Subject: Standby generator set, 125 kW

We build and service standby power for clinics, small water works and telephone exchanges. Many of our outdoor sets are worn out, and we want one new enclosed diesel generator set to replace them. We expect to need 1,000 a year.

It must give 125 kW at power factor 0.8, 480 V, three-phase, 60 Hz, at up to 40 °C. When the mains fails it must take load within 10 seconds, also at -20 °C. Each site has a 120 V supply for keeping it ready. Fuel comes from our own tank through 1/2 NPT pipes, and the power cables come up out of the pad.

The old concrete pads stay. Their M16 bolts stand in two rows 964 mm apart, at 0, 832, 1,123 and 2,335 mm along each row. The set may be at most 4.0 m long, 1.2 m wide and 2.05 m high while running. Our truck crane lifts it by its base, so it may weigh at most 1,850 kg with oil and coolant.

It stands in rain and snow all year. People walk past on every side, so neither hot air nor exhaust may blow at them, and we allow 78 dB(A) at 7 m under full load. Beside the set there is 1.2 m of clear ground. One technician services it from there and also checks it running with the enclosure open. A 12 mm finger must then not reach anything that turns.

The works cost should stay under $26,000.

Our plant has sheet metal work, welding, machining, coil winding, coating, assembly and a load test bay. Castings, forgings, stampings, extrusions, mouldings in plastic and rubber, springs, electronics and complete units come from suppliers.

**Design reasoning**

**What 125 kW asks of engine and alternator**

At power factor 0.8 the set delivers 156 kVA, or 156,000 / (1.73 × 480) = 188 A. With about 10 kW lost in the alternator and some 6 kW in the cooling fan, the engine must give over 140 kW. I take a bought six-cylinder turbo diesel of 155 kW at 1,800 rpm, which is 822 N m. Four poles then give 60 Hz. Two poles at 3,600 rpm would make the alternator smaller, but a diesel at that speed is louder and wears faster.

**Which way the air goes**

Air enters at one end, passes the alternator while it is still cool, then the engine, and is pushed through the coolers. Blowing it straight out of the far end would save 880 mm of length, but it would hit people walking past. So the coolers blow into a chamber that turns the air up through the roof. The length is still under 4.0 m.

A bulkhead with a foam seal keeps the hot air from returning. The intake has fifteen slots, with blades behind them that rise inward at 35 degrees, so rain on them runs back out. The screen behind them has 360 slots of 132 × 11, or 0.52 m². The roof outlet has 0.46 m² round the exhaust pipe.

**A base for the old pads and the crane**

Two channels of 5 mm S235, 175 high, stand with their flanges outward, so the pad bolts are reached from beside the set. Each end has a 64 mm lifting hole. In a hard case one rail carries half the weight, 8.1 kN, at the middle of the 2,804 mm between these holes. That is 8,100 × 2,804 / 4 = 5.7 kN m. With a pad bolt hole and the largest port taken out, the section modulus is about 50 cm³ and the stress 114 MPa, against a yield of 235 MPa.

Engine and alternator stand on four rubber isolators that sag 2 mm. Their natural frequency is then about 11 Hz, well below the 30 Hz of the shaft. Because this unit moves, its connections have to give: exhaust bellows, humped charge-air hoses and a rubber boot round the power leads.

**One bearing instead of two**

A two-bearing alternator needs a flexible coupling, more length and alignment on site. I bolt the alternator to the engine's SAE 3 housing and drive the rotor through two steel discs in the SAE 11.5 flywheel. The crankshaft locates one end of the rotor, and a sealed 6310 bearing carries the other. That bearing can slide in its seat.

The stator has 48 slots and two parallel paths, each of eleven 1.4 mm wires, or 16.9 mm². The density is 94 / 16.9 = 5.6 A/mm². A small magnet generator on the shaft feeds the regulator, so excitation doesn't depend on the output voltage.

**Driving a 660 mm fan**

The fan needs about 30 N m at 2,025 rpm, or 6.4 kW. Electric fans would draw over 500 A at 12 V, so a ribbed belt drives it from the crankshaft. The fan sits on a spacer that unbolts to let a new belt through. Radiator and charge-air cooler hang in rubber bushes between two steel posts.

**A hot silencer under an aluminium roof**

On top of the roof, a silencer of 216 mm with 12 mm of lagging all round would bring the height to 1,832 + 240 = 2,072 mm, over the limit. It hangs under the roof instead, lagged, with 25 mm fibre board above it. One hanger is welded to its shell and the other lets it slide, since the shell grows about 2 mm between them.

The tail pipe turns straight up in a bend of 180 mm radius and ends 25 mm above the roof grille. At only 30 degrees above the horizontal, the exhaust would cross the end of the set about 2.05 m up, where the widening jet can reach a tall person's head. The rain cap opens to 75 degrees, since at 90 it would stand upright and not fall shut. Its hinge is on the side away from the engine, so the cap leans the jet back over the set's own roof.

**Skin and doors**

The enclosure has about 23 m² of sheet. In 2 mm steel it would weigh some 240 kg more than in 2 mm aluminium and take the set to about 1,890 kg. Steel of 1.5 mm would keep to the weight, but would depend on its paint at every slot and cut edge. I use 5052 aluminium, powder coated, lined with 20 to 25 mm foam on the doors and most walls.

Each side has an opening of about 2.2 m. One door that wide cannot swing in 1.2 m of ground, so there are two of 995 mm, hinged on a centre post. A friction stay holds each door where it is left and ends its swing at 105 degrees.

**Power on the right, control on the left**

The breaker box stands beside the alternator's terminal box, which keeps the 70 mm² leads short, and it is open below for the site cables. The control box faces the left rear door. A 1,500 W coolant heater and a 6 A charger keep the engine warm and the battery full. Together they draw about 14 A from the site's 120 V; the buyer has yet to say whether every site can give that. The 3 kW starter turns the engine at 1,500 × 13 / 133 = 147 rpm.

**Making 1,000 a year**

The cost aim rules out press dies for large panels, which would serve only a thousand sets a year. Panels, rails and boxes are laser cut and bent on the brake with stock tools, so their shapes are straight folds with open corners. The fan guard, intake screen and roof grille are turret punched.

Laminations are the opposite case. A 300 mm stator core takes about 600 sheets of 0.5 mm, or 600,000 a year, which pays for a stamping die.

Adaptor, end bracket, cooler tanks and alternator fan are sand cast, then machined at their seats and holes. The breaker box's hood and pockets are moulded in flame-retardant ABS. Engine, starter, cooler cores, bearing, breaker, battery, latches, hinges and hoses are bought.

**Order of assembly**

1. Weld and coat the skid; fit cross members, battery tray and isolators.
2. Build the alternator, bolt it to the dressed engine and lower both onto the isolators.
3. Fit the cooling pack, fan guard, stays, pipes and hoses.
4. Fit the boxes, battery and wiring.
5. Stand up intake, posts, side panels, headers, bulkhead, chamber sides and floor; hang the doors.
6. Lower the roof with its silencer; close the chamber with tail pipe, end and grille.

**Check against the brief**

- Output: to be tested at full load.
- Full load at 40 °C: to be tested. The air flow is estimated at 4 m³/s. The fan guard is one of the tightest places, with 0.26 m² open and about 15 m/s through it.
- Load within 10 s at -20 °C: to be tested.
- Length: met, 3,627 of 4,000 mm over bolts and corner caps.
- Width: met, 1,045 of 1,200 mm over the hinges.
- Height while running: met, about 1,958 of 2,050 mm with the exhaust's rain cap open.
- Mass: met by estimate, 1,650 of 1,850 kg; to be weighed.
- Pad bolts, 1/2 NPT fuel unions and cables from below: met.
- Hot air: met, it leaves upward through the roof, at least 81 mm in from the edge. At the same 12 degrees as the exhaust, it passes the far end 81 / tan 12° = 381 mm higher, about 2.2 m up. Exhaust: met, it leaves upward at 1,857 mm, 273 mm in from the nearest side. Widening by about 12 degrees each way, it passes that side only 273 / tan 12° = 1,284 mm higher, about 3.1 m up.
- Noise: to be tested.
- Rain and snow: to be tested. Rain does fall through the roof grille into the chamber, whose floor has six drain holes.
- Room for the doors: met, they reach about 1,005 mm out, of 1,200.
- Service by one technician from the ground: to be tried before release. The filters are behind the doors, but the radiator cap is under a roof hatch 1.83 m up.
- Hot parts behind the doors: open. The exhaust bellows reaches about 450 °C and has no guard or lagging in the model yet; it needs one that lets it move.
- Finger safety: missed. The guards' slots are 11 mm at most, but up to 25 mm stays open between the drive guard's front edge and the fan guard, and the fan's spacer runs with 18 mm round it so that the engine can rock. Before release the drive guard and the lower guard must reach further forward, until less than 12 mm stays open to the fan guard all round, which also shuts off the way to the spacer. Over half of the fan guard's openings draw their air through this gap, so both guards also need more slots, 11 mm wide at most; whether the fan then gets enough air has to be worked out. The model still has both guards at their shorter reach without the added slots.
- Cost: not costed; this must be done before release, against the $26,000. Stock brake tools, sand castings and a standard engine with SAE faces serve it. Deburring the long panels by hand works against it.

design.py (build123d, millimetres) builds the pieces and their assembly, and ends with product, the parts list, where each made piece names the folder of its shop programs. Its other words: bodies: what moves as one, the first standing still; joins: how the copies of a body hold; joints: a tree, each at 0 in the pose drawn; stops: copies that meet at the end of a range; loops: pins that close a linkage; couples: gears, screws, belts and cables; order: each copy with the way it comes from, and how far; show: about six seconds of the product at work; stands: false if it is held, hung or bolted down; mounted: what a wall, door or bench holds; bends: pressed aside as the other moves; yearly: how many are made in a year; spec: the ratings, loads, sizes and flows of such a product; drives: what moves each axis; tools: tool points with their payload; harnesses: wires and cables with their ends, holds and runs, cut to length; fills: oil, gas, sand, potting or vacuum in a vessel, not drawn. Part 1 of 9:

FILE: design.py
"""Enclosed standby diesel generator set: 125 kW, 480 V, three-phase, 60 Hz.

The air intake is the face y = 0; alternator, engine, cooling pack and discharge chamber follow along +y.
Left is -x, right is +x. Wall pieces have X along the wall, Y inward and Z up.
"""
import math
from dataclasses import dataclass

from build123d import *


# ---------------------------------------------------------------- sizes
LEFT, RIGHT = -1, 1
SIDES = (LEFT, RIGHT)
HAND = {LEFT: "left", RIGHT: "right"}

# Skid
SKID_L, SKID_H, RAIL_T, RAIL_R = 2920, 175, 5, 6
WEB_X = 450  # inner face of each rail
RAIL_CORNER_R = 45
LIFT_D, LIFT_IN, PORT_Z = 64, 58, 78
PORTS = [(1373, 40), (1868, 64), (2076, 64)]  # y, diameter: for drains and site lines
SPARE_HOLES = [(705, 117), (787, 117), (1674, 62), (1674, 105), (1750, 62), (1750, 105), (2005, 56), (2120, 56)]
ANCHOR_X, ANCHOR_D, ANCHOR_Y = 482, 18, (98, 930, 1221, 2433)
CROSS_Y, CROSS_H, CROSS_T, CROSS_FLANGE = (185, 1190), 170, 4, 62
BEARER_TOP, BEARER_W, BEARER_H = 170, 160, 80
BEARER_Y = (880, 2285)
COOLER_BEARER_Y, COOLER_BEARER_W = 2689, 190
MOUNT_X, MOUNT_D, MOUNT_FREE, MOUNT_SAG = 215, 100, 60, 2
MOUNT_H = MOUNT_FREE - MOUNT_SAG  # under engine and alternator
FOOT_T, BRACKET_T = 8, 3
UNION_THREAD, UNION_HOLE = (21.34, 1.814), 22.5  # 1/2 NPT
DRAIN_THREAD, DRAIN_BARB, DRAIN_BORE, VALVE_L, VALVE_BALL, ELBOW_H, ELBOW_L = (18, 1.5), 16, 10, 68, 21, 32, 45
HEATER_D, HEATER_H, HEATER_INLET_Z, HEATER_BARB = 72, 200, 25, 30  # it stands upright: cold in at the foot, hot out at the top
DRAIN_IN, SPOUT_SOCKET = 49, 14
SILL_T, SILL_H = 4, 20
SERVICE_SPAN, SERVICE_W, SERVICE_LEG, SERVICE_LIP = (-320, 360), 165, 42, 35

# Enclosure
WIDTH, LENGTH, EAVE = 1016, 3621, 1786
HALF = WIDTH / 2
T, R = 2, 2  # sheet and inside bend radius
SET = T + R
WALL_H = EAVE - SKID_H
WRAP, CORNER_R = 160, 46
DOOR_W, DOOR_H, DOOR_Z, DOOR_DEPTH, GAP = 995, 1490, 179, 28, 3
POST_W = 202
OPENING = DOOR_W + 2 * GAP
POST_Y = WRAP + OPENING + POST_W / 2
HEADER_Z, HEADER_L = DOOR_Z + DOOR_H + GAP, 2 * OPENING + POST_W
HEADER_R = 3  # inside radius of its long bends
PANEL_Y, BULKHEAD_Y = WRAP + HEADER_L, 2740
PANEL_W = BULKHEAD_Y - PANEL_Y
CHAMBER_L = LENGTH - BULKHEAD_Y - 2 * T
CHAMBER_Y = (LENGTH + BULKHEAD_Y) / 2
JAMB, LIP, FLANGE, SCREW_IN = 32, 22, 42, 22
SILL_L = OPENING - 2 * LIP - 2
ROOF_RISE, ROOF_PITCH, HIP_PITCH, HIP_HALF = 44, 25, 45, 410
CORNER_CAP_X, CORNER_CAP_LIP = 445, 1.5  # the roof is notched from here outward over each round corner
CAP_W, CAP_T, SEALING_WASHER = 40, 1.5, (16, 2)  # strips over the roof's seams, and the washers of the bolts in its flat
HATCH_D, HATCH_LAP, HATCH_Y = 130, 8, 2646  # over the radiator's filler
GRILLE_SLOT, GRILLE_COLUMNS, GRILLE_ROWS = (92, 26), (8, 99), (24, 32)  # a slot's sizes, then count and pitch
EXHAUST_PORT = (slice(1, 3), slice(14, 20))  # the columns and rows that are left open
FLOOR_DRAIN_D, FLOOR_DRAIN_PITCH = 10, (400, 760)
SLOTS, SLOT_PITCH, SLOT_W, SLOT_H, SLOT_Z, SLOT_R = 15, 102, 876, 86, 239, 22
NOTCH_X, NOTCH_W = 228, 225
SLOT_STEP, SLOT_STEP_R = (18, 4), 16  # the shoulder in each lower corner of a slot
BLADE_W, BLADE_L, BLADE_ANGLE, BLADE_FOAM, BLADE_BARE = 890, 110, 35, 10, 48
BLADE_LIP, BLADE_TAB, BLADE_HOLES = 14, 23, [(38, -14), (88, -14)]
CHEEK_DEPTH, CHEEK_Z = 104, (15, WALL_H - 10)
SCREEN_HALF, SCREEN_SLOT, SCREEN_COLUMNS, SCREEN_ROWS = 485, (132, 11), (6, 146), (60, 25)
WRAP_SCREW_Y, WRAP_SCREW_Z = 123, [390 + 205 * k for k in range(7)] + [1728]
WRAP_RIVET_Y, WRAP_RIVET_Z = 56, (323, 712, 1032, 1442, 1731)
HINGE_H, HINGE_LEAF, HINGE_T, HINGE_PITCH = 62, 26, 8, 583
LATCH_IN, LATCH_CUP, GRIP_W, CAM_Y = 86, 85, 14, 56
LATCH_Z = {LEFT: 565, RIGHT: DOOR_H / 2}  # above the door's lower edge
CUP_DEPTH, BARREL_D, SPINDLE_D, CAM_T = 25, 32, 12, 4
ROLLER, ROLLER_D, ROLLER_PIN, ROLLER_NOSE = (34, 82), 20, 8, 6  # from the spindle; its nose draws the door onto the seal
CRANK_W, PIN_HEAD = 26, (11, 2)
SEAL_W, SEAL_WEB, SEAL_SQUEEZE = 18, 1.5, 1.2  # a hollow bulb, which takes 60 N a metre, on a channel that grips the frame's lip
DOOR_SWING, ARM_PIVOT, ARM_L, ARM_W, ARM_T = 105, (150, 46), 280, 20, 4  # the door's stay; its pivot from the hinge line
TRACK_W, TRACK_H, TRACK_WALL, TRACK_EAR, SHOE_D, SHOE_STEM, STOP_PIN = 24, 16, 2, 36, 19.8, 8, 6
STAY_LUG, STAY_LUG_DROP, PIVOT_BUSH = (70, 60, 40), 9, (12, 4.5, 18, 2)  # width, reach, height; the bush's diameter and length, then its flange's
LINING, DOOR_LINING, BULKHEAD_FOAM = 25, 20, 12
LINING_MARGIN, ROOF_LINING_X, HEAT_PAD_L, BULKHEAD_SQUEEZE = 20, 408, 190, 3
JAMB_TAB, JAMB_LINING, JAMB_LINING_IN = 52, (50, 1505), 13  # the last clears the screws' tips
HEADER_LINING = 50
BEVEL_LINING, BEVEL_LINING_Y = (1100, 50, LINING), 580  # the latter from the centre post
DOOR_STUD, POST_STUD = (60, 1185), (12.5, 1350)  # of the bonding wire: from the hinge line, above the door's lower edge
STUD_FOOT, RAIL_STUD_Z, POST_EARTH_Z = 0.8, 125, 85

# Engine, from the middle of its flywheel housing's face
SHAFT_Z, COUPLING_Y = 500, 1340
SAE_BORE, SAE_CIRCLE, SAE_OD = 409.6, 428.6, 451  # SAE 3 housing
DISC_D, DISC_CIRCLE, DISC_SEAT, DISC_T = 352.4, 333.4, 39.6, 1.5  # SAE 11.5 flywheel
BLOCK_REAR, BLOCK_FRONT, COVER_FRONT = 150, 870, 895
BLOCK_X, SKIRT_X, PAN_RAIL, DECK, HEAD_TOP = 115, 150, -115, 425, 550
CYLINDERS = [210 + 120 * k for k in range(6)]
TURBO_X, TURBO_Z, COMPRESSOR_Y, TURBINE_Y, ELBOW_Y, NECK_TOP = 190, 715, 445, 635, 732, 850
HOUSING_L, STARTER_ANGLE, STARTER_SPIGOT, STARTER_RELIEF = 130, 35, (70, 8), (116, 400)  # the last two: diameter, length
RING_MODULE, RING_TEETH, PINION_TEETH, RING_Y, PINION_GAP = 3, 133, 13, (84, 102), 3  # the solenoid throws the pinion across the gap into the ring
STARTER_CENTRES = RING_MODULE * (RING_TEETH + PINION_TEETH) / 2
PINION_THROW, PINION_SLEEVE, GEAR_BACKLASH = 18, (26, 70), 0.3  # the sleeve's diameter and length; what each tooth is thinned by
STARTER_SPLINE, STARTER_SHAFT_L = (1.5, 10), 120  # module and teeth
STARTER_EARS = [(-28, 62), (28, -62)]
OIL_FILTER, FUEL_FILTER = (215, 695, 330), (-190, 400, 330)
PAD_X, GALLERY_Z, CORE_PLUGS = 140, 240, [(378, 322, 66), (536, 322, 50), (215, 335, 50)]  # the machined pads on the right flank; y, z and diameter of each cup plug
BRACKET_PAD = [(322, 322, 50), (372, 262, 40), (436, 260, 24), (436, 350, 12), (494, 350, 8), (500, 344), (524, 352, 8), (524, 385, 14), (404, 385, 12), (396, 370, 8), (345, 372, 30)]
PEAR_PAD = [(486, 250, 14), (574, 250, 14), (572, 296, 30), (570, 356, 28), (502, 356, 28), (504, 304, 20), (486, 288, 14)]
PAD_HOLES, HEAD_BOSSES = [(414, 280), (509, 368)], (262, 362, 460, 620)
COOLER_COVER, STIFFENER_H = (622, 790, 215, 405), 42  # the oil cooler's, behind the filter; the frame between block and sump
INLET_NECK, THERMOSTAT, WATER_INLET = (-165, 510, 630), (-60, 835, 640), (190, 838, 20)
BELT_Y, BELT_W, BELT_T = 915, 28, 4
CRANK_PULLEY, FAN_PULLEY, CHARGER_PULLEY, PUMP_PULLEY, IDLER_PULLEY = 180, 160, 70, 90, 74
WATER_PUMP, IDLER, PULLEY_SPINDLE, GUARD_SEAT_Z = (130, 215), (-75, 165), (17, 36), 185
SPINDLE_HEAD, BELT_ROOM = (23, 4), 0.25  # holds a loose pulley's bearing on; beside the belt, which its ribs keep in line
TENSIONER, TENSIONER_ARM, TENSIONER_ANGLE, TENSIONER_PEG = (225, 20), 90, 130, 26  # on the slack span, which leaves the crank; 385 N in the belt
TENSIONER_CASE, TENSIONER_SWING, TENSIONER_STOP = (76, 40, 28), 18, (8, 26)  # diameter, height, pivot; each way from the belt's nominal length; its stop's diameter and radius
DRIVE_GUARD_X, DRIVE_GUARD_Z, DRIVE_GUARD_FRONT = -225, 506, 995
DRIVE_GUARD_FLOOR, DRIVE_GUARD_STEP, DRIVE_SLOT_W, DRIVE_SLOT_PITCH = -120, (142, -40), 8, 24
BACK_PLATE_X, BACK_PLATE_NOTCH = 112, 28  # inner edge; half the opening round a pulley's shaft
BELT_GUARD_X, BELT_GUARD_Y, BELT_GUARD_Z, BELT_GUARD = 337, 845, 245, (150, 118, 256)
FINE_FILTER, BREATHER, SEPARATOR_H = (-190, 292, 330), (-30, 270, 715), 35
JACKET_PORTS = [(710, 170), (595, 392)]  # y, z of the heater's feed at the foot of the water jacket, and of its return under the deck
SUMP_DEPTH, SUMP_DRAIN, DIPSTICK, DIPSTICK_LEAN, DIPSTICK_L = 190, (-138, 510, -288), (-100, 480, -260), 18, 430
CHARGER_X, CHARGER_Z, CHARGER_FOOT = 250, 440, 80
SHIELD_X, SHIELD_Y, SHIELD_Z, SHIELD_L, SHIELD_H = 330, 449, 621, 386, 182
SHIELD_FOOT, SHIELD_STEP, SHIELD_DROP, SHIELD_TONGUE = (182, 271), 70, 136, (46, 107)

# Alternator, along its shaft from the same face
STATOR_OD, STATOR_BORE, AIR_GAP, STATOR_SLOTS = 456, 300, 2, 48
CORE = (260, 560)
LINER_T, LINER_CUFF, WEDGE_T = 0.25, 8, 2
SHELL, SHELL_OD, SHELL_T = (150, 700), 488, 6  # over both rings
LANDING_BARS, LANDING_W, LANDING_T, LANDING_R, LUG_T = 8, 20, 12, 225.7, 12
RING_OD, RING_BORE, RING_T, RING_CIRCLE, SPIGOT_L, CAST_FLANGE = 530, 460, 15, 506, 5, 15
ADAPTOR_BORE, ADAPTOR_MOUTH, ADAPTOR_OD, SAE_FLANGE, SCREEN_T = 384, 428, 406, 12, 1
OUTLET_Z, OUTLET_ANGLES, OUTLET_ARC, OUTLET_SCREEN_Z, OUTLET_SCREEN_ARC = (30, 120), (-40, 4, 140, 184), 36, (25, 124), 104
FOOT_HALF, FOOT_H, SADDLE_H, SADDLE_T = 90, 130, 80, 6
POLE_W, POLE_ROOT, POLE_NECK, SHOE_W, COIL_BUILD = 90, 75, 112, 170, 28
POLE_WRAP, POLE_CUFF, CORE_COAT = 0.5, 4, 0.2  # aramid round the main poles, and how far it stands out of the core; epoxy on the three small cores
COIL_FLANK = POLE_W / 2 + POLE_WRAP + COIL_BUILD
DAMPER_D, DAMPER_CIRCLE, DAMPER_PITCH, DAMPER_T, BRACE_L, BRACE_WALL = 8, 276, 15, 4, 50, 3
EXCITER, EXCITER_OD, EXCITER_BORE, EXCITER_POLES, EXCITER_POLE_W, EXCITER_SLOTS = (640, 685), 280, 182, 8, 40, 24
PILOT_VOLTS, PILOT_AMPS, FIELD_AMPS, FIELD_OHMS = 60, 2.8, 6, 4.4  # the exciter's field takes 160 W at full load, and three times the current when it is forced
BEARING_Z, BEARING, BEARING_TIGHT = 760, (50, 110, 27), 0.01  # 6310, sealed, clearance C3, on a k5 seat
CIRCLIP, FAN_CIRCLIP = (47, 2.15), (72, 2.65)  # grooves for DIN 471 50 x 2 and 75 x 2.5
BEARING_PLAY, END_FLOAT, O_RING_CORD, O_RING_GROOVE = 0.04, 3, 3.5, (115.6, 4.7)
BRACKET_END, PILOT_END, PILOT, PILOT_OD, PILOT_BORE, PILOT_SLOTS = 785, 866, (812, 837), 170, 102, 12
AIR_INLETS = [(52, 365, 18, 0), (26, 242, 12, 7.5)]  # diameter, circle, count, first angle
WINDOW_ANGLE, LEAD_ANGLE = 111, 157.5  # where the main leads leave, and those of exciter and pilot
DIODE_WINDOW = (60, 106, 208)  # half its width, inner and outer radius; behind the inlet screen
BLOWER, BLOWER_D, BLOWER_T, BLOWER_HUB, VANES = (70, 130), 370, 7, 110, 11
HUB_D, HUB_CIRCLE, HUB_END, HUB_FLANGE, HUB_BOSS, HUB_SPIGOT = 170, 132, 50, 24, 108, (90, 6)
HUB_FACE, WASHER_T = 2 * DISC_T - DISC_SEAT, 4
KEY, KEY_W, KEY_H, KEY_SINK, KEY_RISE = (-22, 41), 20, 12, 7.5, 4.9  # DIN 6885
SEAT_HUB, SEAT_FAN, SEAT_CORE, SEAT_EXCITER, SEAT_PILOT = 70, 75, 90, 65, 35
DIODES_Z, CARRIER_D, CARRIER_BORE, CARRIER_T = 712, 180, 66, 10
TIGHT, LARGE_TIGHT = 0.07, 0.09  # shrink fits, up to 70 across and above
TERMINAL_BOX, TERMINAL_BOX_Y, SADDLE_TOP = (340, 280, 190), 810, 270
TERMINAL_BOARD, STUD_PITCH, STUD_WELL = (50, 220, 25), 55, (26, 16.2, 15)
SENSING_FUSES, FUSE_PITCH, FUSE_CLAMP_Z = (62, 66, 35), 22, 12
STATOR_LEAD_D, OUTPUT_LEAD_D, LEAD_SQUEEZE, RUBBER_LIP = 11.6, 13.3, 0.6, 3  # over the insulation of 50 and 70 mm2
STATOR_LEADS = {"N": (109, 605), "L3": (109, 580), "L2": (115, 580), "L1": (115, 605)}  # angle and place along the shaft at which each leaves the winding

# Cooling pack, from the fan's axis on the charge cooler's face
COOLER_Y, FAN_Z, FAN_D, FAN_BLADES, FAN_PITCH, TIP_GAP = 2570, 830, 660, 7, 32, 15
PACK_X, CORE_Z = 410, 500
BUSH_D, BUSH_T, BUSH_NECK, SLEEVE_D, SLEEVE_WASHER = 24, 4, 18, 12, 2  # both coolers hang in rubber, which takes up their growth and their scatter
COOLER_X, BUSH_L = PACK_X - BUSH_T, 2 * BUSH_T + BRACKET_T
STAY_X, STAY_W, STAY_T, STAY_TAB, STAY_FOOT_Y, STAY_Z = 432, 30, 6, 40, 2310, 830
CHARGE_CORE_X, CHARGE_DEPTH, RADIATOR = 316, 60, (70, 150)
TANK_WALL, TANK_DRAFT, TANK_STOCK, TANK_PAD, TANK_SEAT, TANK_BLEND = 5, 2, 4, 2, 3, 3
RADIATOR_TANK, CHARGE_TANK = (762, RADIATOR[1] - RADIATOR[0], 100), (1150, CHARGE_DEPTH, COOLER_X - CHARGE_CORE_X - TANK_PAD)  # length and width at the rim, height
LUG_W, LUG_H, CHARGE_BOLT_Z = 24, 34, 420
NECK_END, NECK_SPIGOT, NECK_STEP, NECK_WALL, WATER_NECK_Z = -55, 7, 2, 5, 55
BEAD_H, BEAD_L, BEAD_WIRE, BEAD_ARC = 1.25, 7, 2, 358
HUMP_H, HUMP_L, BOOST_CLIP_W = 7, 20, 19
FILLER_X, FILLER_D, FILLER_H, FILLER_PITCH, FILLER_THREAD = -250, 45, 98, 3, 18
FILLER_BORE, FILLER_THROAT, FILLER_SEAT, NIPPLE_Z, NIPPLE_THREAD = 33, 25, 53, 66, (10, 1)
LEVEL_X, DRAIN_X, DRAIN_Z = -150, -330, 80
BOTTLE, BOTTLE_TOP, BOTTLE_TAB, BOTTLE_BOLT_OUT = (66, 110, 400), 425, 31, 17  # takes up the coolant's growth from cold to full load
BOTTLE_BARB, BOTTLE_BARB_H, DIP_GAP = (-32, 28), 30, 15
SHROUD_DEPTH, GUARD_DEPTH, GUARD_HALF = 140, 70, 365
FAN_SEAT, FAN_FLANGE, FAN_WAIST, FAN_PILOT = 86, (104, 8), 60, (30, 5)  # the spacer's waist has 18 all round in the guard, for the engine to rock
GUARD_HUB, GUARD_SLOT, GUARD_COLUMNS, GUARD_ROWS = 96, (72, 11), (3, 80, 128), (45, 15.5)
GUARD_BAND_X, GUARD_BAND, GUARD_SIDE_ROWS, GUARD_RIM_SLOT = 295, (8, 31), (8, 31, 225), 38  # the outer column lies level with the hub, the side's slots above and below it
PACK_REAR, PACK_FRONT, PACK_FLANGE, PACK_TOP = -5, BULKHEAD_Y - COOLER_Y - BULKHEAD_FOAM + BULKHEAD_SQUEEZE, 38, 610
TIE_Z, TIE_H, TIE_BOLT_PITCH = 541, 58, 28
CHARGE_D, WATER_D, INTAKE_D, EXHAUST_D, PIPE_WALL = 75, 50, 100, 90, 2
CHARGE_X, CHARGE_Z, TOP_NECK_X = 361, 1420, -60

# Silencer
SILENCER_Y, SILENCER_Z, SILENCER_D, SILENCER_L, SILENCER_T = 1912, 1645, 216, 736, 1.5
JACKET_T, JACKET_GAP = 12, 5  # lagging, which keeps the silencer's outside near 115 C, and its room beside a hanger
HANGER_Y, HANGER_HALF, HANGER_FLANGE, HANGER_EYE = (2050, 2480), 370, 40, 140
BAFFLE_Y, BAFFLE_CIRCLE, HANGER_PLAY = (200, 420), 152, 1
CONDENSATE_Y, CONDENSATE_BOSS = 650, (18, 20)
FLEX_RISE, FLEX_LEG, FLEX_BEND = 38, 65, 70  # the bellows slants up from the turbine to the silencer between two bends
BELLOWS_L, BELLOWS_WAVES, BELLOWS_PITCH = 300, 26, 9
RAIN_COLLAR, RAIN_PIVOT, RAIN_TAIL, RAIN_SWING = (-28, -3), (58, -4), 20, 75  # short of upright, so that the cap falls shut
TAIL_LEG, TAIL_RISE = 300, 212
INLET_IN, OUTLET_Y, OUTLET_L = 13, 128, 660
GUIDE_W, GUIDE_BOLT_PITCH, GUIDE_PLAY, BULKHEAD_PORT = 160, 130, 1, 130

# Breaker box (right) and control box (left)
BOX_BACK, BOX_Y, BOX_L = 285, 673, 876
BOX_DEPTH, CONTROL_DEPTH = 163, 145  # the control box stands back from the latch's cam
DEPTH = {RIGHT: BOX_DEPTH, LEFT: CONTROL_DEPTH}
HOOD = [(126, 952), (70, 902), (1, 728), (0, 678)]  # its creases from the top down, then its rim
HOOD_HALF, HOOD_R, HOOD_WALL, HOOD_DRAFT, HOOD_MOUTH = 460, 30, 4, 1.5, (420, 28)  # the last: half width and corner of its opening for the cover
COVER_Z = (15, 720)
POCKET_X, POCKET_Z, POCKET_W, POCKET_H, POCKET_DEPTH, POCKET_WALL = (-321, -81, 244), 435, 172, 236, 60, 3
POCKET_TAPER = (32, 28, 8)  # how far each side, the sill and the crown draw in at the floor
HOOD_RECESS, HOOD_RECESS_Z, HOOD_RECESS_R = [(-358, -20), (-402, 62)], 733, 12  # its slanted wall in plan, and its floor; the latch's cam swings in it
HOOD_FLANGE, BOX_SHOULDER = (415, 25), 934  # half length and width of the flange under the hood; height of the walls beside it
BREAKER_Z, BREAKER = 548, (105, 68, 165)
CONTROL_Z, CONTROL_LIP, CONTROL_TAB = (530, 950), 12, (76, 28)
CONTROL_SPLIT = 10  # between the loose cover over fuses and site terminals and the operator's panel
LOOM_GRIP, GROMMET_HOLE, CLIP_EYE = 13, 20, (17, 0, 9)  # the rubber squeezes a conduit of 14
CLIP_W, CLIP_T, CLIP_TAIL = 14, 2, 8
TIE_RAIL, TIE_RAIL_FOOT, TIE_BAR = (210, 12, 19), 16, (20, TERMINAL_BOX[1] - 2 * T, 5)
FEED_FUSE, FEED_FUSE_TAB = (44, 18, 20), 3
BUS_BAR = (210, 5, 30)
BOOT_Z, BOOT_D = 885, 110
GLAND_T, GLAND_LANES = 16, {"N": (-30, -10), "L3": (-12, 22), "L2": (14, 18), "L1": (28, -12)}
BATTERY, TRAY_Y, TRAY_Z, TRAY_L, TRAY_W = (175, 353, 190), 1945, 116, 510, 188
TRAY_H, TRAY_T, STRAP_W, STRAP_BOLT_Y = 45, 5, 28, 196
BATTERY_Y, JACKET_WALL, JACKET_R, QUILT_PITCH = -36, 14, 26, 48  # from the tray's middle; the battery's quilted jacket
BATTERY_JACKET = [(192, 52), (192, 158), (-80, 166), (-115, 262), (-222, 262), (-288, 135), (-266, 52)]  # its side: low along the battery, a hood over the plus pole
BATTERY_PAD, PAD_PITCH, PAD_SQUEEZED = (165, 30, 10), 260, 6.5  # the strap draws the battery into two sponge strips
POSTS = {"plus": (19.5, -1), "minus": (17.9, 1)}  # battery post + and -: diameter at the foot, end of the case
POST_AT_X, POST_AT_Y, POST_SINK = 55, 145, 22
POLE_STUD_Y, POLE_STUD_Z, POLE_STUD_L, POLE_COVER_WALL = 28, 32, 20, 2.5

# ---------------------------------------------------------------- features
X, Y, Z = Vector(1, 0, 0), Vector(0, 1, 0), Vector(0, 0, 1)
WAY = {"x": X, "y": Y, "z": Z}
CUT = Mode.SUBTRACT


def sin(degrees):
    return math.sin(math.radians(degrees))


def cos(degrees):
    return math.cos(math.radians(degrees))


def tan(degrees):
    return math.tan(math.radians(degrees))


def ring_of(d, count, start=0):
    return [(d / 2 * cos(start + 360 * k / count), d / 2 * sin(start + 360 * k / count)) for k in range(count)]


def row_of(count, pitch, middle=0):
    return [middle + pitch * (k - (count - 1) / 2) for k in range(count)]


def spot(at, *point):
    """A point of the frame at, in the product's frame."""
    return (at * Pos(*point)).position


def heading(at, way):
    return spot(at, *way) - at.position


def facing(point, way):
    return Plane(origin=point, z_dir=way).location


def outline(points):
    """Sketch of a closed outline; a third number rounds that corner."""
    with BuildSketch() as sketch:
        Polygon(*[p[:2] for p in points], align=None)
        for p in points:
            if len(p) > 2 and p[2]:
                fillet(sketch.vertices().sort_by_distance((*p[:2], 0))[0], p[2])
    return sketch.sketch


def oblong(u0, u1, v0, v1, r=0):
    return [(u0, v0, r), (u1, v0, r), (u1, v1, r), (u0, v1, r)]


def centred(width, height, r=0):
    return oblong(-width / 2, width / 2, -height / 2, height / 2, r)


def prism(axis, start, end, section, mode=Mode.ADD, at=(Location(),)):
    """Extrudes a section, or a pattern of it, along an axis. Its coordinates are y, z for x; x, z for y; x, y for z."""
    plane = {"x": Plane.YZ.offset(start), "y": Plane.XZ.offset(-start), "z": Plane.XY.offset(start)}[axis]
    sketch = outline(section) if isinstance(section, list) else section
    places = [place if isinstance(place, Location) else Pos(*place) for place in at]
    extrude([plane.location * place * face for place in places for face in sketch.faces()], amount=end - start, dir=WAY[axis], mode=mode)


def block(x0, x1, y0, y1, z0, z1, mode=Mode.ADD):
    with Locations(((x0 + x1) / 2, (y0 + y1) / 2, (z0 + z1) / 2)):
        Box(abs(x1 - x0), abs(y1 - y0), abs(z1 - z0), mode=mode)


def disc(d, bore=0):
    with BuildSketch() as sketch:
        Circle(d / 2)
        if bore:
            Circle(bore / 2, mode=CUT)
    return sketch.sketch


def hexagon(across):
    return ring_of(across / cos(30), 6)


def gear(module, teeth, start=0):
    """Outline of a spur gear of 20 degrees, with a tooth at the angle start; its involutes are chords."""
    r = module * teeth / 2
    base, root = r * cos(20), r - 1.25 * module
    involute = lambda radius: math.tan(angle := math.acos(min(base / radius, 1))) - angle
    half = lambda radius: math.degrees((math.pi * module / 2 - GEAR_BACKLASH) / (2 * r) + involute(r) - involute(radius))
    flank = [(radius, half(radius)) for radius in ((root, base, r, r + module / 2, r + module) if base > root else (root, r, r + module))]
    tooth = [*[(a, -b) for a, b in flank], *flank[::-1]]
    return [ring_of(2 * radius, 1, start + 360 * k / teeth + angle)[0] for k in range(teeth) for radius, angle in tooth]


def boss(axis, start, end, d, at=((0, 0),), bore=0):
    prism(axis, start, end, disc(d, bore), at=at)


def drafted(z, height, section, angle, mode=Mode.ADD, at=((0, 0),)):
    """Extrudes a section from the level z so that it narrows on its way, down if height is negative."""
    sketch = outline(section) if isinstance(section, list) else section
    for x, y in at:
        extrude(Pos(x, y, z) * sketch, amount=height, taper=angle, mode=mode)


def holes(axis, start, end, d, at=((0, 0),)):
    prism(axis, start, end, disc(d), CUT, at)


def perforate(axis, face, slot, at, t=T):
    """Punches a pattern of slots through the sheet that begins at face."""
    prism(axis, face - 1, face + t + 1, slot, CUT, at)


def turns(count, start=0):
    return [Rot(0, 0, start + 360 * k / count) for k in range(count)]


def turned(profile, origin=(0, 0, 0), way=Z, mode=Mode.ADD):
    """Revolves a profile of (radius, length) about an axis."""
    revolve(facing(origin, way) * (Plane.XZ * outline(profile)), Axis(origin, way), mode=mode)


def folded(path, t=T, r=R):
    """Section of a bent sheet. The path follows one face, the metal lies to its left; a third number is that bend's inside radius."""
    ways = [(Vector(*b[:2]) - Vector(*a[:2])).normalized() for a, b in zip(path, path[1:])]
    near, far = [], []
    for p, before, after in zip(path, ways[:1] + ways, ways + ways[-1:]):
        shift = Z.cross(before + after) * (t / (1 + before.dot(after)))
        inside, turn = p[2] if len(p) > 2 else r, before.cross(after).Z
        radii = (0, 0) if abs(turn) < 1e-6 else (inside + t, inside) if turn > 0 else (inside, inside + t)
        near.append((p[0], p[1], radii[0]))
        far.append((p[0] + shift.X, p[1] + shift.Y, radii[1]))
    return near + far[::-1]


def channel(u0, u1, leg, t=T, r=R, floor=0):
    """Section of a U, by its outside sizes; its legs point to -v if leg is negative."""
    path = [(u0, floor + leg), (u0, floor), (u1, floor), (u1, floor + leg)]
    return folded(path if leg > 0 else path[::-1], t, r)


def piped(points, d, radius, bore=0):
    """Sweeps a round section along straight runs joined by bends."""
    points = [Vector(p) for p in points]
    with BuildLine() as path:
        if len(points) > 2:
            FilletPolyline(*points, radius=radius)
        else:
            Line(*points)
    sweep(facing(points[0], points[1] - points[0]) * disc(d, bore), path=path.wire())


def socket(at, ways, height):
    """The shroud of a Deutsch DT socket, whose mouth is the frame at."""
    half = (7 + 4.5 * math.ceil(ways / 2)) / 2
    extrude(at * outline(oblong(-half - 2, half + 2, -10.5, 10.5, 3)), amount=height, dir=heading(at, -Z))
    extrude(at * outline(oblong(-half, half, -8.25, 8.25)), amount=14, dir=heading(at, -Z), mode=CUT)
    extrude(at * Pos(0, 0, -2) * outline(oblong(2.5 - half, half - 2.5, -0.8, 0.8)), amount=12, dir=heading(at, -Z))  # wedge lock


# ---------------------------------------------------------------- frames of the modules
ROOF_RUN, HIP_RUN = ROOF_RISE / tan(ROOF_PITCH), ROOF_RISE / tan(HIP_PITCH)
RIDGE_X = HALF - ROOF_RUN
EAVE_SET = SET * tan((90 - ROOF_PITCH) / 2)
CORNER_CAP_H = (HALF - CORNER_CAP_X) * tan(ROOF_PITCH)
CORNER_CAP_Y = CORNER_CAP_H / tan(HIP_PITCH)
LATCH_X = GAP / 2 + DOOR_W - LATCH_IN
TRACK_Z = DOOR_H + GAP - LIP  # the header's lower edge, above the door's
ARM_Z = TRACK_Z - STAY_LUG_DROP - BRACKET_T - (PIVOT_BUSH[1] + ARM_T) / 2
OPEN_PIVOT = Vector(ARM_PIVOT[0], ARM_PIVOT[1] + HINGE_T).rotate(Axis.Z, -DOOR_SWING) - Y * HINGE_T
SHOE_TRAVEL = ARM_PIVOT[0] + ARM_L - OPEN_PIVOT.X - math.sqrt(ARM_L ** 2 - (ARM_PIVOT[1] - OPEN_PIVOT.Y) ** 2)
SHOE_RETREAT = math.sqrt((math.hypot(ARM_PIVOT[0], ARM_PIVOT[1] + HINGE_T) + ARM_L) ** 2 - (ARM_PIVOT[1] + HINGE_T) ** 2) - ARM_PIVOT[0] - ARM_L  # as the door starts to open
TRACK_L = SHOE_TRAVEL + SHOE_RETREAT + SHOE_D + STOP_PIN + 2 * GAP  # inside
STOP_PIN_X = ARM_PIVOT[0] + ARM_L - SHOE_TRAVEL - (SHOE_D + STOP_PIN) / 2
TRACK_X = STOP_PIN_X - GAP + (TRACK_L - STOP_PIN) / 2


def wall(side, y, z=SKID_H, x=HALF):
    return Pos(side * x, y, z) * Rot(0, 0, 90 * side)


def door_at(side, hand):
    """On the hinge line. The door reaches toward +X if hand is 1, toward -X if it is -1."""
    return wall(side, POST_Y, DOOR_Z) * Pos(hand * (POST_W + GAP) / 2, 0, 0)


def on_door(side, hand, x, z):
    return door_at(side, hand) * Pos(hand * x, 0, z) * Rot(0, 90 - 90 * hand, 0)


def hinges_at(side, hand):
    return [on_door(side, hand, 0, z) for z in row_of(3, HINGE_PITCH, DOOR_H / 2)]


def latch_at(side, hand):
    return on_door(side, hand, LATCH_X, LATCH_Z[side])


def stay_at(side, hand, x, z):
    """On the line of the stay's track."""
    return door_at(side, hand) * Pos(hand * x, ARM_PIVOT[1], z)


def box_at(side):
    return wall(side, BOX_Y, CROSS_H, BOX_BACK + DEPTH[side])


def rail_at(side):
    return Pos(side * WEB_X, 0, 0)


def port_at(tank_at, size, port, hand=1):
    return tank_at * facing((hand * port[0], -size[1] / 2 - TANK_SEAT, port[1]), -Y)


def bond_at(side, hand):
    """The studs on a door's skin and behind its post's lip."""
    return [door_at(side, hand) * facing((hand * x, y, z), Y) for (x, z), y in ((DOOR_STUD, T), (POST_STUD, JAMB + T))]


CROSS_AT = [Pos(0, CROSS_Y[0], 0), Pos(0, CROSS_Y[1], 0) * Rot(0, 0, 180)]
BEARER_AT = [Pos(0, y, BEARER_TOP) for y in BEARER_Y]
COOLER_BEARER_AT = Pos(0, COOLER_BEARER_Y, BEARER_TOP)
MOUNT_AT = [at * Pos(side * MOUNT_X, 0, 0) for at in BEARER_AT for side in SIDES]
TRAY_AT = Pos(WEB_X, TRAY_Y, TRAY_Z)
BATTERY_AT = TRAY_AT * Pos(-TRAY_W / 2, BATTERY_Y, TRAY_T + PAD_SQUEEZED)
POLE_AT = {pole: BATTERY_AT * Pos(POST_AT_X, end * POST_AT_Y, BATTERY[2] - POST_SINK) for pole, (_, end) in POSTS.items()}
SERVICE_AT = Pos(-WEB_X, 1800, 160)
HEATER_AT = SERVICE_AT * Pos(90, 135, 0)
UNION_AT = [SERVICE_AT * Pos(90, y, 0) for y in (-60, -200)]
ELBOW_AT = {fluid: Pos(DRAIN_IN - WEB_X, y, SERVICE_AT.position.Z) * Rot(0, 0, turn) for (fluid, turn), (y, _) in zip((("oil", 0), ("coolant", 90)), PORTS[1:])}  # each over its port
SPOUT_AT = [Pos(at.position) for at in ELBOW_AT.values()]
VENT_AT = SERVICE_AT * Pos(120, -285, 0)
INTAKE_AT = Pos(0, 0, SKID_H)
CHEEK_AT = {side: Pos(side * BLADE_W / 2, 0, SKID_H) for side in SIDES}
JAMB_AT = {side: wall(side, WRAP) for side in SIDES}
SCREEN_AT = Pos(0, CHEEK_DEPTH, SKID_H)
BLADE_AT = [Pos(0, T + 0.5, SLOT_Z - 1 + SLOT_PITCH * k) * Rot(BLADE_ANGLE, 0, 0) for k in range(SLOTS)]
BULKHEAD_AT, END_AT, FLOOR_AT = Pos(0, BULKHEAD_Y, SKID_H), Pos(0, LENGTH, SKID_H) * Rot(0, 0, 180), Pos(0, CHAMBER_Y, SKID_H + T)
REAR_ROOF_AT, FRONT_ROOF_AT, GRILLE_AT = Pos(0, 0, EAVE), Pos(0, POST_Y, EAVE), Pos(0, LENGTH, EAVE) * Rot(0, 0, 180)
ENGINE_AT = Pos(0, COUPLING_Y, SHAFT_Z)
STARTER_X, STARTER_Z = STARTER_CENTRES * cos(STARTER_ANGLE), STARTER_CENTRES * sin(STARTER_ANGLE)
STARTER_AT = ENGINE_AT * Pos(STARTER_X, HOUSING_L, STARTER_Z)
CHARGER_AT = ENGINE_AT * Pos(CHARGER_X, COVER_FRONT, CHARGER_Z)
JOCKEY = (TENSIONER[0] + TENSIONER_ARM * cos(TENSIONER_ANGLE), TENSIONER[1] + TENSIONER_ARM * sin(TENSIONER_ANGLE))  # the tensioner's pulley
PUMP_AT, IDLER_AT, TENSIONER_AT, JOCKEY_AT = (ENGINE_AT * Pos(x, COVER_FRONT, z) for x, z in (WATER_PUMP, IDLER, TENSIONER, JOCKEY))
DIPSTICK_WAY = Vector(-sin(DIPSTICK_LEAN), 0, cos(DIPSTICK_LEAN))
FAN_HUB_AT = Pos(0, COUPLING_Y + COVER_FRONT, FAN_Z)
FAN_AT = Pos(0, COOLER_Y - SHROUD_DEPTH, FAN_Z)
SUPPORT_AT = Pos(0, COUPLING_Y + COVER_FRONT, BEARER_TOP + MOUNT_H)
SHIELD_AT = ENGINE_AT * Pos(SHIELD_X, SHIELD_Y, SHIELD_Z)
BELT_GUARD_AT = ENGINE_AT * Pos(BELT_GUARD_X, BELT_GUARD_Y, BELT_GUARD_Z)
CLEANER_AT = ENGINE_AT * Pos(TURBO_X, 0, TURBO_Z)
SHELF_AT = ENGINE_AT * Pos(0, BLOCK_REAR, 580)
COMPUTER_AT = ENGINE_AT * Pos(-140, 640, 280)
FEED_FUSE_AT = ENGINE_AT * Plane((150, 312, 228), Y, X).location
ALTERNATOR_AT = ENGINE_AT * Rot(90, 0, 0)  # Z along the shaft, away from the engine; Y up
FOOT_AT = Pos(0, BEARER_Y[0], BEARER_TOP + MOUNT_H)
TERMINAL_AT = Pos(0, TERMINAL_BOX_Y, SHAFT_Z + SADDLE_TOP)
LID_AT, TIE_BAR_AT = TERMINAL_AT * Pos(0, 0, TERMINAL_BOX[2]), TERMINAL_AT * Pos(-88, 0, 118)
SENSING_AT = TIE_BAR_AT * Pos(0, STUD_PITCH, TIE_BAR[2])
GLAND_AT = Pos(BOX_BACK + T + RUBBER_LIP, TERMINAL_BOX_Y, BOOT_Z)
BOARD_AT, TRANSFORMER_AT = TERMINAL_AT * Pos(-30, 0, T), TERMINAL_AT * Pos(32, STUD_PITCH / 2, T)
DIODE_MODULES = {"Diode module": "cathode", "Reverse diode module": "anode"}  # the pole that its three diodes share
DIODE_AT = [ALTERNATOR_AT * turn * Pos(0, 60, DIODES_Z + CARRIER_T) for turn in turns(2)]
PACK_AT = Pos(0, COOLER_Y, FAN_Z)
TOP_TANK_AT, BOTTOM_TANK_AT = (PACK_AT * Rot(0, turn, 0) * Pos(0, sum(RADIATOR) / 2, CORE_Z) for turn in (0, 180))  # tanks stand on their rims
CHARGE_TANK_Z = CHARGE_TANK[0] / 2 - CORE_Z
CHARGE_TANK_AT = {side: PACK_AT * Pos(side * CHARGE_CORE_X, CHARGE_DEPTH / 2, CHARGE_TANK_Z) * Rot(0, 90 * side, 0) for side in SIDES}
TOP_PORT, BOTTOM_PORT, DRAIN_PORT = (TOP_NECK_X, WATER_NECK_Z, WATER_D), (-WATER_INLET[0], WATER_NECK_Z, WATER_D), (-DRAIN_X, DRAIN_Z, 26)  # on a tank: x, z, diameter
CHARGE_PORT = (FAN_Z + CHARGE_TANK_Z - CHARGE_Z, CHARGE_X - CHARGE_CORE_X, CHARGE_D)
TOP_PADS, CHARGE_PADS = [(FILLER_X, 54), (LEVEL_X, 32)], [(CHARGE_TANK_Z + z, 26) for z in (-CHARGE_BOLT_Z, CHARGE_BOLT_Z)]  # on a tank's crown: x, diameter
WATER_NECK_AT = [port_at(TOP_TANK_AT, RADIATOR_TANK, TOP_PORT), port_at(BOTTOM_TANK_AT, RADIATOR_TANK, BOTTOM_PORT)]
CHARGE_NECK_AT = {side: port_at(CHARGE_TANK_AT[side], CHARGE_TANK, CHARGE_PORT, side) for side in SIDES}
FILLER_AT, LEVEL_AT = (TOP_TANK_AT * Pos(x, 0, RADIATOR_TANK[2] + TANK_PAD) for x, _ in TOP_PADS)
NIPPLE_AT = FILLER_AT * facing((-FILLER_D / 2, 0, NIPPLE_Z), -X)
VALVE_AT = {"oil": ENGINE_AT * Plane(SUMP_DRAIN, Z, -X).location, "coolant": Plane(port_at(BOTTOM_TANK_AT, RADIATOR_TANK, DRAIN_PORT).position, Z, -Y).location}
GUARD_AT = [FAN_AT, FAN_AT * Rot(0, 180, 0)]
TIE_AT = [PACK_AT * Pos(0, PACK_FRONT, z) for z in (-TIE_Z, TIE_Z)]
STAY_AT = {side: Pos(side * STAY_X, STAY_FOOT_Y, BEARER_TOP) for side in SIDES}
BOTTLE_AT = PACK_AT * Pos(-PACK_X, -75, BOTTLE_TOP)
SILENCER_AT = Pos(TURBO_X, SILENCER_Y, SILENCER_Z)
CONDENSATE_AT = SILENCER_AT * facing((0, CONDENSATE_Y, SILENCER_T - SILENCER_D / 2), -Z)
GUIDE_AT = Pos(TURBO_X, BULKHEAD_Y + T, SILENCER_Z)
HANGER_AT = [Pos(0, y, EAVE + ROOF_RISE) for y in HANGER_Y]
*HEAT_PAD_AT, HATCH_PAD_AT = [at * Pos(0, y, 0) for at in HANGER_AT for y in (-HEAT_PAD_L - 5, HANGER_FLANGE + 4)]
HATCH_AT = Pos(FILLER_X, HATCH_Y, EAVE + ROOF_RISE)
POCKET_AT = [box_at(RIGHT) * Pos(x, T, POCKET_Z) for x in POCKET_X]
BREAKER_AT = box_at(RIGHT) * Pos(POCKET_X[2], T + POCKET_DEPTH + 4, BREAKER_Z)
LUG_WELL = 22
NEUTRAL_AT, EARTH_AT = box_at(RIGHT) * Pos(-20, BOX_DEPTH - T - 40, 330), box_at(RIGHT) * Pos(-20, BOX_DEPTH - T, 130)
CONTROL_AT = box_at(LEFT) * Pos(0, 0, sum(CONTROL_Z) / 2)
BACK_AT = CONTROL_AT * Pos(0, CONTROL_DEPTH - T, 0) * Rot(90, 0, 0)  # on the control box's back wall, Z toward the cover
DISPLAY_AT, STOP_AT = CONTROL_AT * Pos(150, 0, 90), CONTROL_AT * Pos(310, 0, 90)
CONTROLLER_AT, REGULATOR_AT = BACK_AT * Pos(70, 110, 12), BACK_AT * Pos(310, 60, 12)
MAINS_CHARGER_AT, DIN_AT, TIE_RAIL_AT = BACK_AT * Pos(-250, 140, 0), BACK_AT * Pos(-220, -50, 0), BACK_AT * Pos(-115, -135, 0)
CONTROLLER_BOARD, REGULATOR_BOARD, BOARD_T, BOARD_R = (180, 130), (140, 100), 1.6, 3
RAIL_DEVICES = {"Rail terminal": (8, 56, 48), "Earth terminal": (8, 56, 48), "Fuse holder": (17.5, 78, 64), "Control fuse holder": (17.5, 78, 64), "Relay": (27, 72, 70)}
TERMINAL_PITCH, RELAY_PITCH, CLAMP_Z = 8.2, 12, 22
ON_RAIL = {  # L, N, PE: 120 V from the site; M, P: battery minus and plus; F1 mains, F2 controller, F3 engine; K1 run, K2 start
    **{tag: ("Earth terminal" if "PE" in tag else "Rail terminal", DIN_AT * Pos(x, 0, 0)) for tag, x in zip("L1 L2 N1 N2 PE1 PE2 M1 M2 P1 P2".split(), row_of(10, TERMINAL_PITCH, -34))},
    **{tag: (piece, DIN_AT * Pos(x, 0, 0)) for tag, piece, x in (("F1", "Fuse holder", -104), ("F2", "Control fuse holder", 26), ("F3", "Fuse holder", 44), ("K1", "Relay", 72), ("K2", "Relay", 100))},
}
EARTHED = {  # its own stud, the way its wire leaves, and the stud on the skid's rail
    "control box": (facing((-375, BOX_Y + BOX_L / 2 - T, 210), -Y), -X - Z, facing((-WEB_X, 1060, RAIL_STUD_Z), X)),
    **{f"{HAND[side]} post": (door_at(side, side) * facing((side * POST_STUD[0], JAMB + T, POST_EARTH_Z), Y), -Z, facing((side * WEB_X, 1345, RAIL_STUD_Z), X * -side)) for side in SIDES},
}
EXCITER_LEAD, PILOT_LEAD = (ring_of(d, 1, LEAD_ANGLE)[0] for d in (AIR_INLETS[1][1], 128))

GROMMET_AT = {  # by the piece that carries them; on its outer face, Z inward
    "Control box wrap": {**{loom: box_at(LEFT) * Pos(x, CONTROL_DEPTH - 43, CONTROL_Z[0]) for loom, x in (("site", -370), ("heater", -290), ("starter", -205), ("engine", -120), ("remote start", -40), ("exciter", 270), ("pilot", 350))},
                         **{loom: BACK_AT * Pos(x, y, -T) for loom, x, y in (("current", 55, -35), ("voltage", 130, -70))}},
    "Control box front leg": {loom: facing((x, BOX_Y + BOX_L / 2, z), -Y) for loom, x, z in (("starter", -315, 610), ("engine", -355, 570), ("heater", -400, 260))},
    "Terminal box rear end": {loom: TERMINAL_AT * facing((x, -TERMINAL_BOX[1] / 2, z), Y) for loom, x, z in (("current", -90, 150), ("voltage", -30, 125))},
    "Inlet screen": {"exciter": ALTERNATOR_AT * facing((*EXCITER_LEAD, BRACKET_END + T), -Z)},
    "Pilot cover": {"pilot": ALTERNATOR_AT * facing((*PILOT_LEAD, PILOT_END + T), -Z)},
}
ENGINE_CLIP_AT = {name: ENGINE_AT * Plane(point, eye, out).location for name, point, eye, out in (  # Y along the loom
    ("rear", (-30, HOUSING_L - 6, 268), Z, -Y), ("flank", (150, 230, 268), Z, X), ("pump", (-244, 175, 80), Z, -X),
    ("injectors", (-216, 657, 497), -Y, -X), ("sensors", (-216, 785, 497), -Y, -X), ("crankcase", (-212, 844, 150), -X, -Y))}
HEATER_CLIP_AT = SERVICE_AT * Plane((36, -225, 0), -X, Z).location
SENSOR_AT = {name: ENGINE_AT * Plane(point, Y, -X).location for name, point in (
    ("Oil pressure sensor", (-156, 800, 20)), ("Speed sensor", (-156, 800, -60)), ("Coolant sensor", (-100, THERMOSTAT[1], 567)))}
FUELLING_SENSORS = {name: (ENGINE_AT * Plane((x, 545, z), Y, -X).location, ways) for name, x, z, ways in (
    ("Rail pressure sensor", -156, 425, 3), ("Boost sensor", -212, 497, 3), ("Cam sensor", -140, 130, 2))}
ENGINE_SENSOR_AT = {**SENSOR_AT, **{name: at for name, (at, _) in FUELLING_SENSORS.items()}}
METERING_AT = ENGINE_AT * Plane((-200, 360, 60), Z, Y).location  # the socket of the injection pump's metering valve
SENSOR_THREAD, SENSOR_H = (14, 1.5), 32
INJECTOR_SOCKET_AT = ENGINE_AT * Plane((-112, 640, 600), Y, -X).location
COMPUTER_SOCKET_AT = [COMPUTER_AT * Plane((-52, y, z), Y, -X).location for y, z in (*[(y, -42) for y in row_of(3, 62)], (-62, 2))]

# ---------------------------------------------------------------- fastenings
CLEARANCE = {3: 3.4, 4: 4.5, 5: 5.5, 6: 6.6, 8: 9, 10: 11, 12: 13.5}
RIVET_PLAY = 0.3  # as cut; the powder coat takes half of it
PITCH = {3: 0.5, 4: 0.7, 5: 0.8, 6: 1, 8: 1.25, 10: 1.5, 12: 1.75}
HEX = {4: (7, 2.8, 3.2), 5: (8, 3.5, 4.7), 6: (10, 4, 5.2), 8: (13, 5.3, 6.8), 10: (16, 6.4, 8.4), 12: (18, 7.5, 10.8)}  # flats, head, nut
CLINCH = {4: (5.4, 7.9, 2), 5: (6.4, 8.7, 2), 6: (8.7, 11, 4)}  # shank, body, height
WASHERS = {"Washer M10": (10.5, 20, 2), "Large washer M6": (6.4, 18, 1.6), "Large washer M5": (5.3, 15, 1.2)}  # bore, outside, thickness
STUD_WASHER, CARRIER_WASHER, CAM_WASHER = (t for _, _, t in WASHERS.values())
CAPTIVE_WASHER = {5: (9, 1), 8: (15, 1.6), 10: (18, 2)}  # outside, thickness
NYLON_COLLAR = {4: (6.6, 5), 8: (12.2, 9.2), 10: (15, 11.4)}  # of a lock nut: diameter, top


@dataclass
class Fix:
    """A pattern of like screws or rivets, given in the frame at: the points under their heads, the way the heads face,
    the thickness that they clamp, and the depth of the thread, or of the sheet that carries their clinch nuts."""
    screw: str
    at: Location
    points: list
    way: Vector
    grip: float
    into: float = 0
    nut: str = ""

    def __post_init__(self):
        self.d, self.length = map(int, self.screw.split()[-1].lstrip("M").split("x"))
        self.places = [self.at * facing(p, self.way) for p in self.points]
        self.out = heading(self.at, self.way)


def drill(at, *fixes):
    """The holes of these fastenings, in a piece that stands at at."""
    bores = []
    for fix in fixes:
        steps = [(fix.d + RIVET_PLAY if "Rivet" in fix.screw else CLEARANCE[fix.d], 0, fix.grip)]
        if fix.into:
            steps.append((CLINCH[fix.d][0] if fix.nut == "Clinch nut" else fix.d, fix.grip, fix.grip + fix.into))
        with BuildPart() as bore:
            turned([(0, 0), *[(d / 2, -z) for d, *span in steps for z in span], (0, -fix.grip - fix.into)])
        bores += [at.inverse() * place * bore.solid() for place in fix.places]
    add(bores, mode=CUT)


def tapped(at, *fixes):
    """The threads that these fastenings need in a piece that stands at at."""
    ends = lambda fix, place, depth: [round(v, 3) for v in spot(at.inverse() * place, 0, 0, -fix.grip - depth)]
    return [{"male": False, "d": fix.d, "pitch": PITCH[fix.d], "from": ends(fix, place, 0), "to": ends(fix, place, fix.into)} for fix in fixes for place in fix.places]


def grommet_holes(at, piece):
    for grommet in GROMMET_AT[piece].values():
        extrude(at.inverse() * grommet * disc(GROMMET_HOLE), amount=T, mode=CUT)


def seam(at, points, way, grip=T, into=T):
    """M6 bolts into clinch nuts."""
    return Fix("Bolt M6x16" if grip + into > 5 else "Bolt M6x12", at, points, way, grip, into, "Clinch nut")


def feet(at, along):
    return seam(at, [(x, SCREW_IN, -RAIL_T) for x in along], -Z, RAIL_T)


def eaves(at, along, pitch=ROOF_PITCH):
    return seam(at * Rot(pitch, 0, 0), [(x, 25, T) for x in along], Z)


def by_side(fix):
    return {side: fix(side) for side in SIDES}


def bolt_circle(screw, circle, count, z, way, grip, into):
    return Fix(screw, ALTERNATOR_AT, [(*p, z) for p in ring_of(circle, count, 180 / count)], way, grip, into)


HERE = Location()
CROSS_BOLTS = by_side(lambda s: Fix("Bolt M10x25", rail_at(s), [(s * RAIL_T, y, z) for y in (CROSS_Y[0] + 40, CROSS_Y[1] - 40) for z in (34, 136)], X * s, RAIL_T + CROSS_T, nut="Lock nut"))
BEARER_BOLTS = by_side(lambda s: Fix("Bolt M10x25", rail_at(s), [(s * RAIL_T, y, 118) for y in row_of(2, 130, COOLER_BEARER_Y)], X * s, RAIL_T + CROSS_T, nut="Lock nut"))
TRAY_BOLTS = Fix("Bolt M8x25", TRAY_AT, [(RAIL_T, y, TRAY_H - 14) for y in (-235, 235)], X, RAIL_T + TRAY_T, nut="Lock nut")
STRAP_BOLTS = seam(BATTERY_AT, [(0, y, T - PAD_SQUEEZED) for y in (-STRAP_BOLT_Y, STRAP_BOLT_Y)], Z, T, TRAY_T)
POLE_BOLTS = {pole: Fix("Bolt M6x25", POLE_AT[pole], [(22, end * 8, 9)], Y * end, 16, nut="Nut") for pole, (_, end) in POSTS.items()}
HEATER_BOLTS = Fix("Bolt M8x20", HEATER_AT, [(x, 0, 5) for x in (-52, 52)], Z, 9, nut="Lock nut")
MOUNT_LOWER = [Fix("Bolt M12x20", at, [(0, 0, -RAIL_T)], -Z, RAIL_T, 18) for at in MOUNT_AT]
MOUNT_UPPER = [Fix("Bolt M12x25", at, [(0, 0, MOUNT_H + FOOT_T)], Z, FOOT_T, 19) for at in MOUNT_AT]

INTAKE_FEET = by_side(lambda s: feet(wall(s, 100), (-30, 30)))
POST_FEET = by_side(lambda s: feet(wall(s, POST_Y), (-65, 65)))
PANEL_FEET = by_side(lambda s: feet(wall(s, PANEL_Y + PANEL_W / 2), (-150, 0, 150)))
POST_HEADS = by_side(lambda s: seam(wall(s, POST_Y, HEADER_Z), [(x, 16, -T) for x in (-65, 65)], -Z))
HEADER_REAR = by_side(lambda s: seam(HERE, [(s * (HALF - 18), WRAP + T, HEADER_Z + z) for z in (30, 80)], Y))
HEADER_FRONT = by_side(lambda s: seam(HERE, [(s * (HALF - 18), PANEL_Y - T, HEADER_Z + z) for z in (30, 80)], -Y))
UPRIGHT_Z = row_of(5, 360, SKID_H + WALL_H / 2)
BULKHEAD_BOLTS = by_side(lambda s: seam(HERE, [(s * (HALF - SCREW_IN), BULKHEAD_Y + 2 * T, z) for z in UPRIGHT_Z], Y, 2 * T))
END_BOLTS = by_side(lambda s: seam(HERE, [(s * (HALF - SCREW_IN), LENGTH, z) for z in UPRIGHT_Z], Y))
FLOOR_BOLTS = by_side(lambda s: seam(wall(s, CHAMBER_Y), [(x, SCREW_IN, 2 * T) for x in row_of(3, 230)], Z))
WRAP_SCREWS = by_side(lambda s: Fix("Flanged screw M6x12", HERE, [(s * HALF, WRAP_SCREW_Y, z) for z in WRAP_SCREW_Z], X * s, T, T, "Clinch nut"))
WRAP_RIVETS = by_side(lambda s: Fix("Rivet 4x4", HERE, [(s * HALF, WRAP_RIVET_Y, z) for z in WRAP_RIVET_Z], X * s, 2 * T))
BLADE_RIVETS = by_side(lambda s: Fix("Rivet 4x4", HERE, [spot(at, s * (BLADE_W / 2 + T), y, z) for at in BLADE_AT for y, z in BLADE_HOLES], X * s, 2 * T))
SCREEN_RIVETS = by_side(lambda s: Fix("Rivet 4x4", HERE, [(s * 470, CHEEK_DEPTH + T, z) for z in UPRIGHT_Z], Y, 2 * T))
HIP_X = row_of(3, 392)
INTAKE_HIP, END_HIP = eaves(REAR_ROOF_AT, HIP_X, HIP_PITCH), eaves(GRILLE_AT, HIP_X, HIP_PITCH)
INTAKE_EAVES = by_side(lambda s: eaves(wall(s, 115, EAVE), (0,)))
HEADER_EAVES = by_side(lambda s: eaves(wall(s, POST_Y, EAVE), (-1000, -530, -60, 60, 530, 1000)))
PANEL_EAVES = by_side(lambda s: eaves(wall(s, PANEL_Y + PANEL_W / 2, EAVE), (-130, 130)))
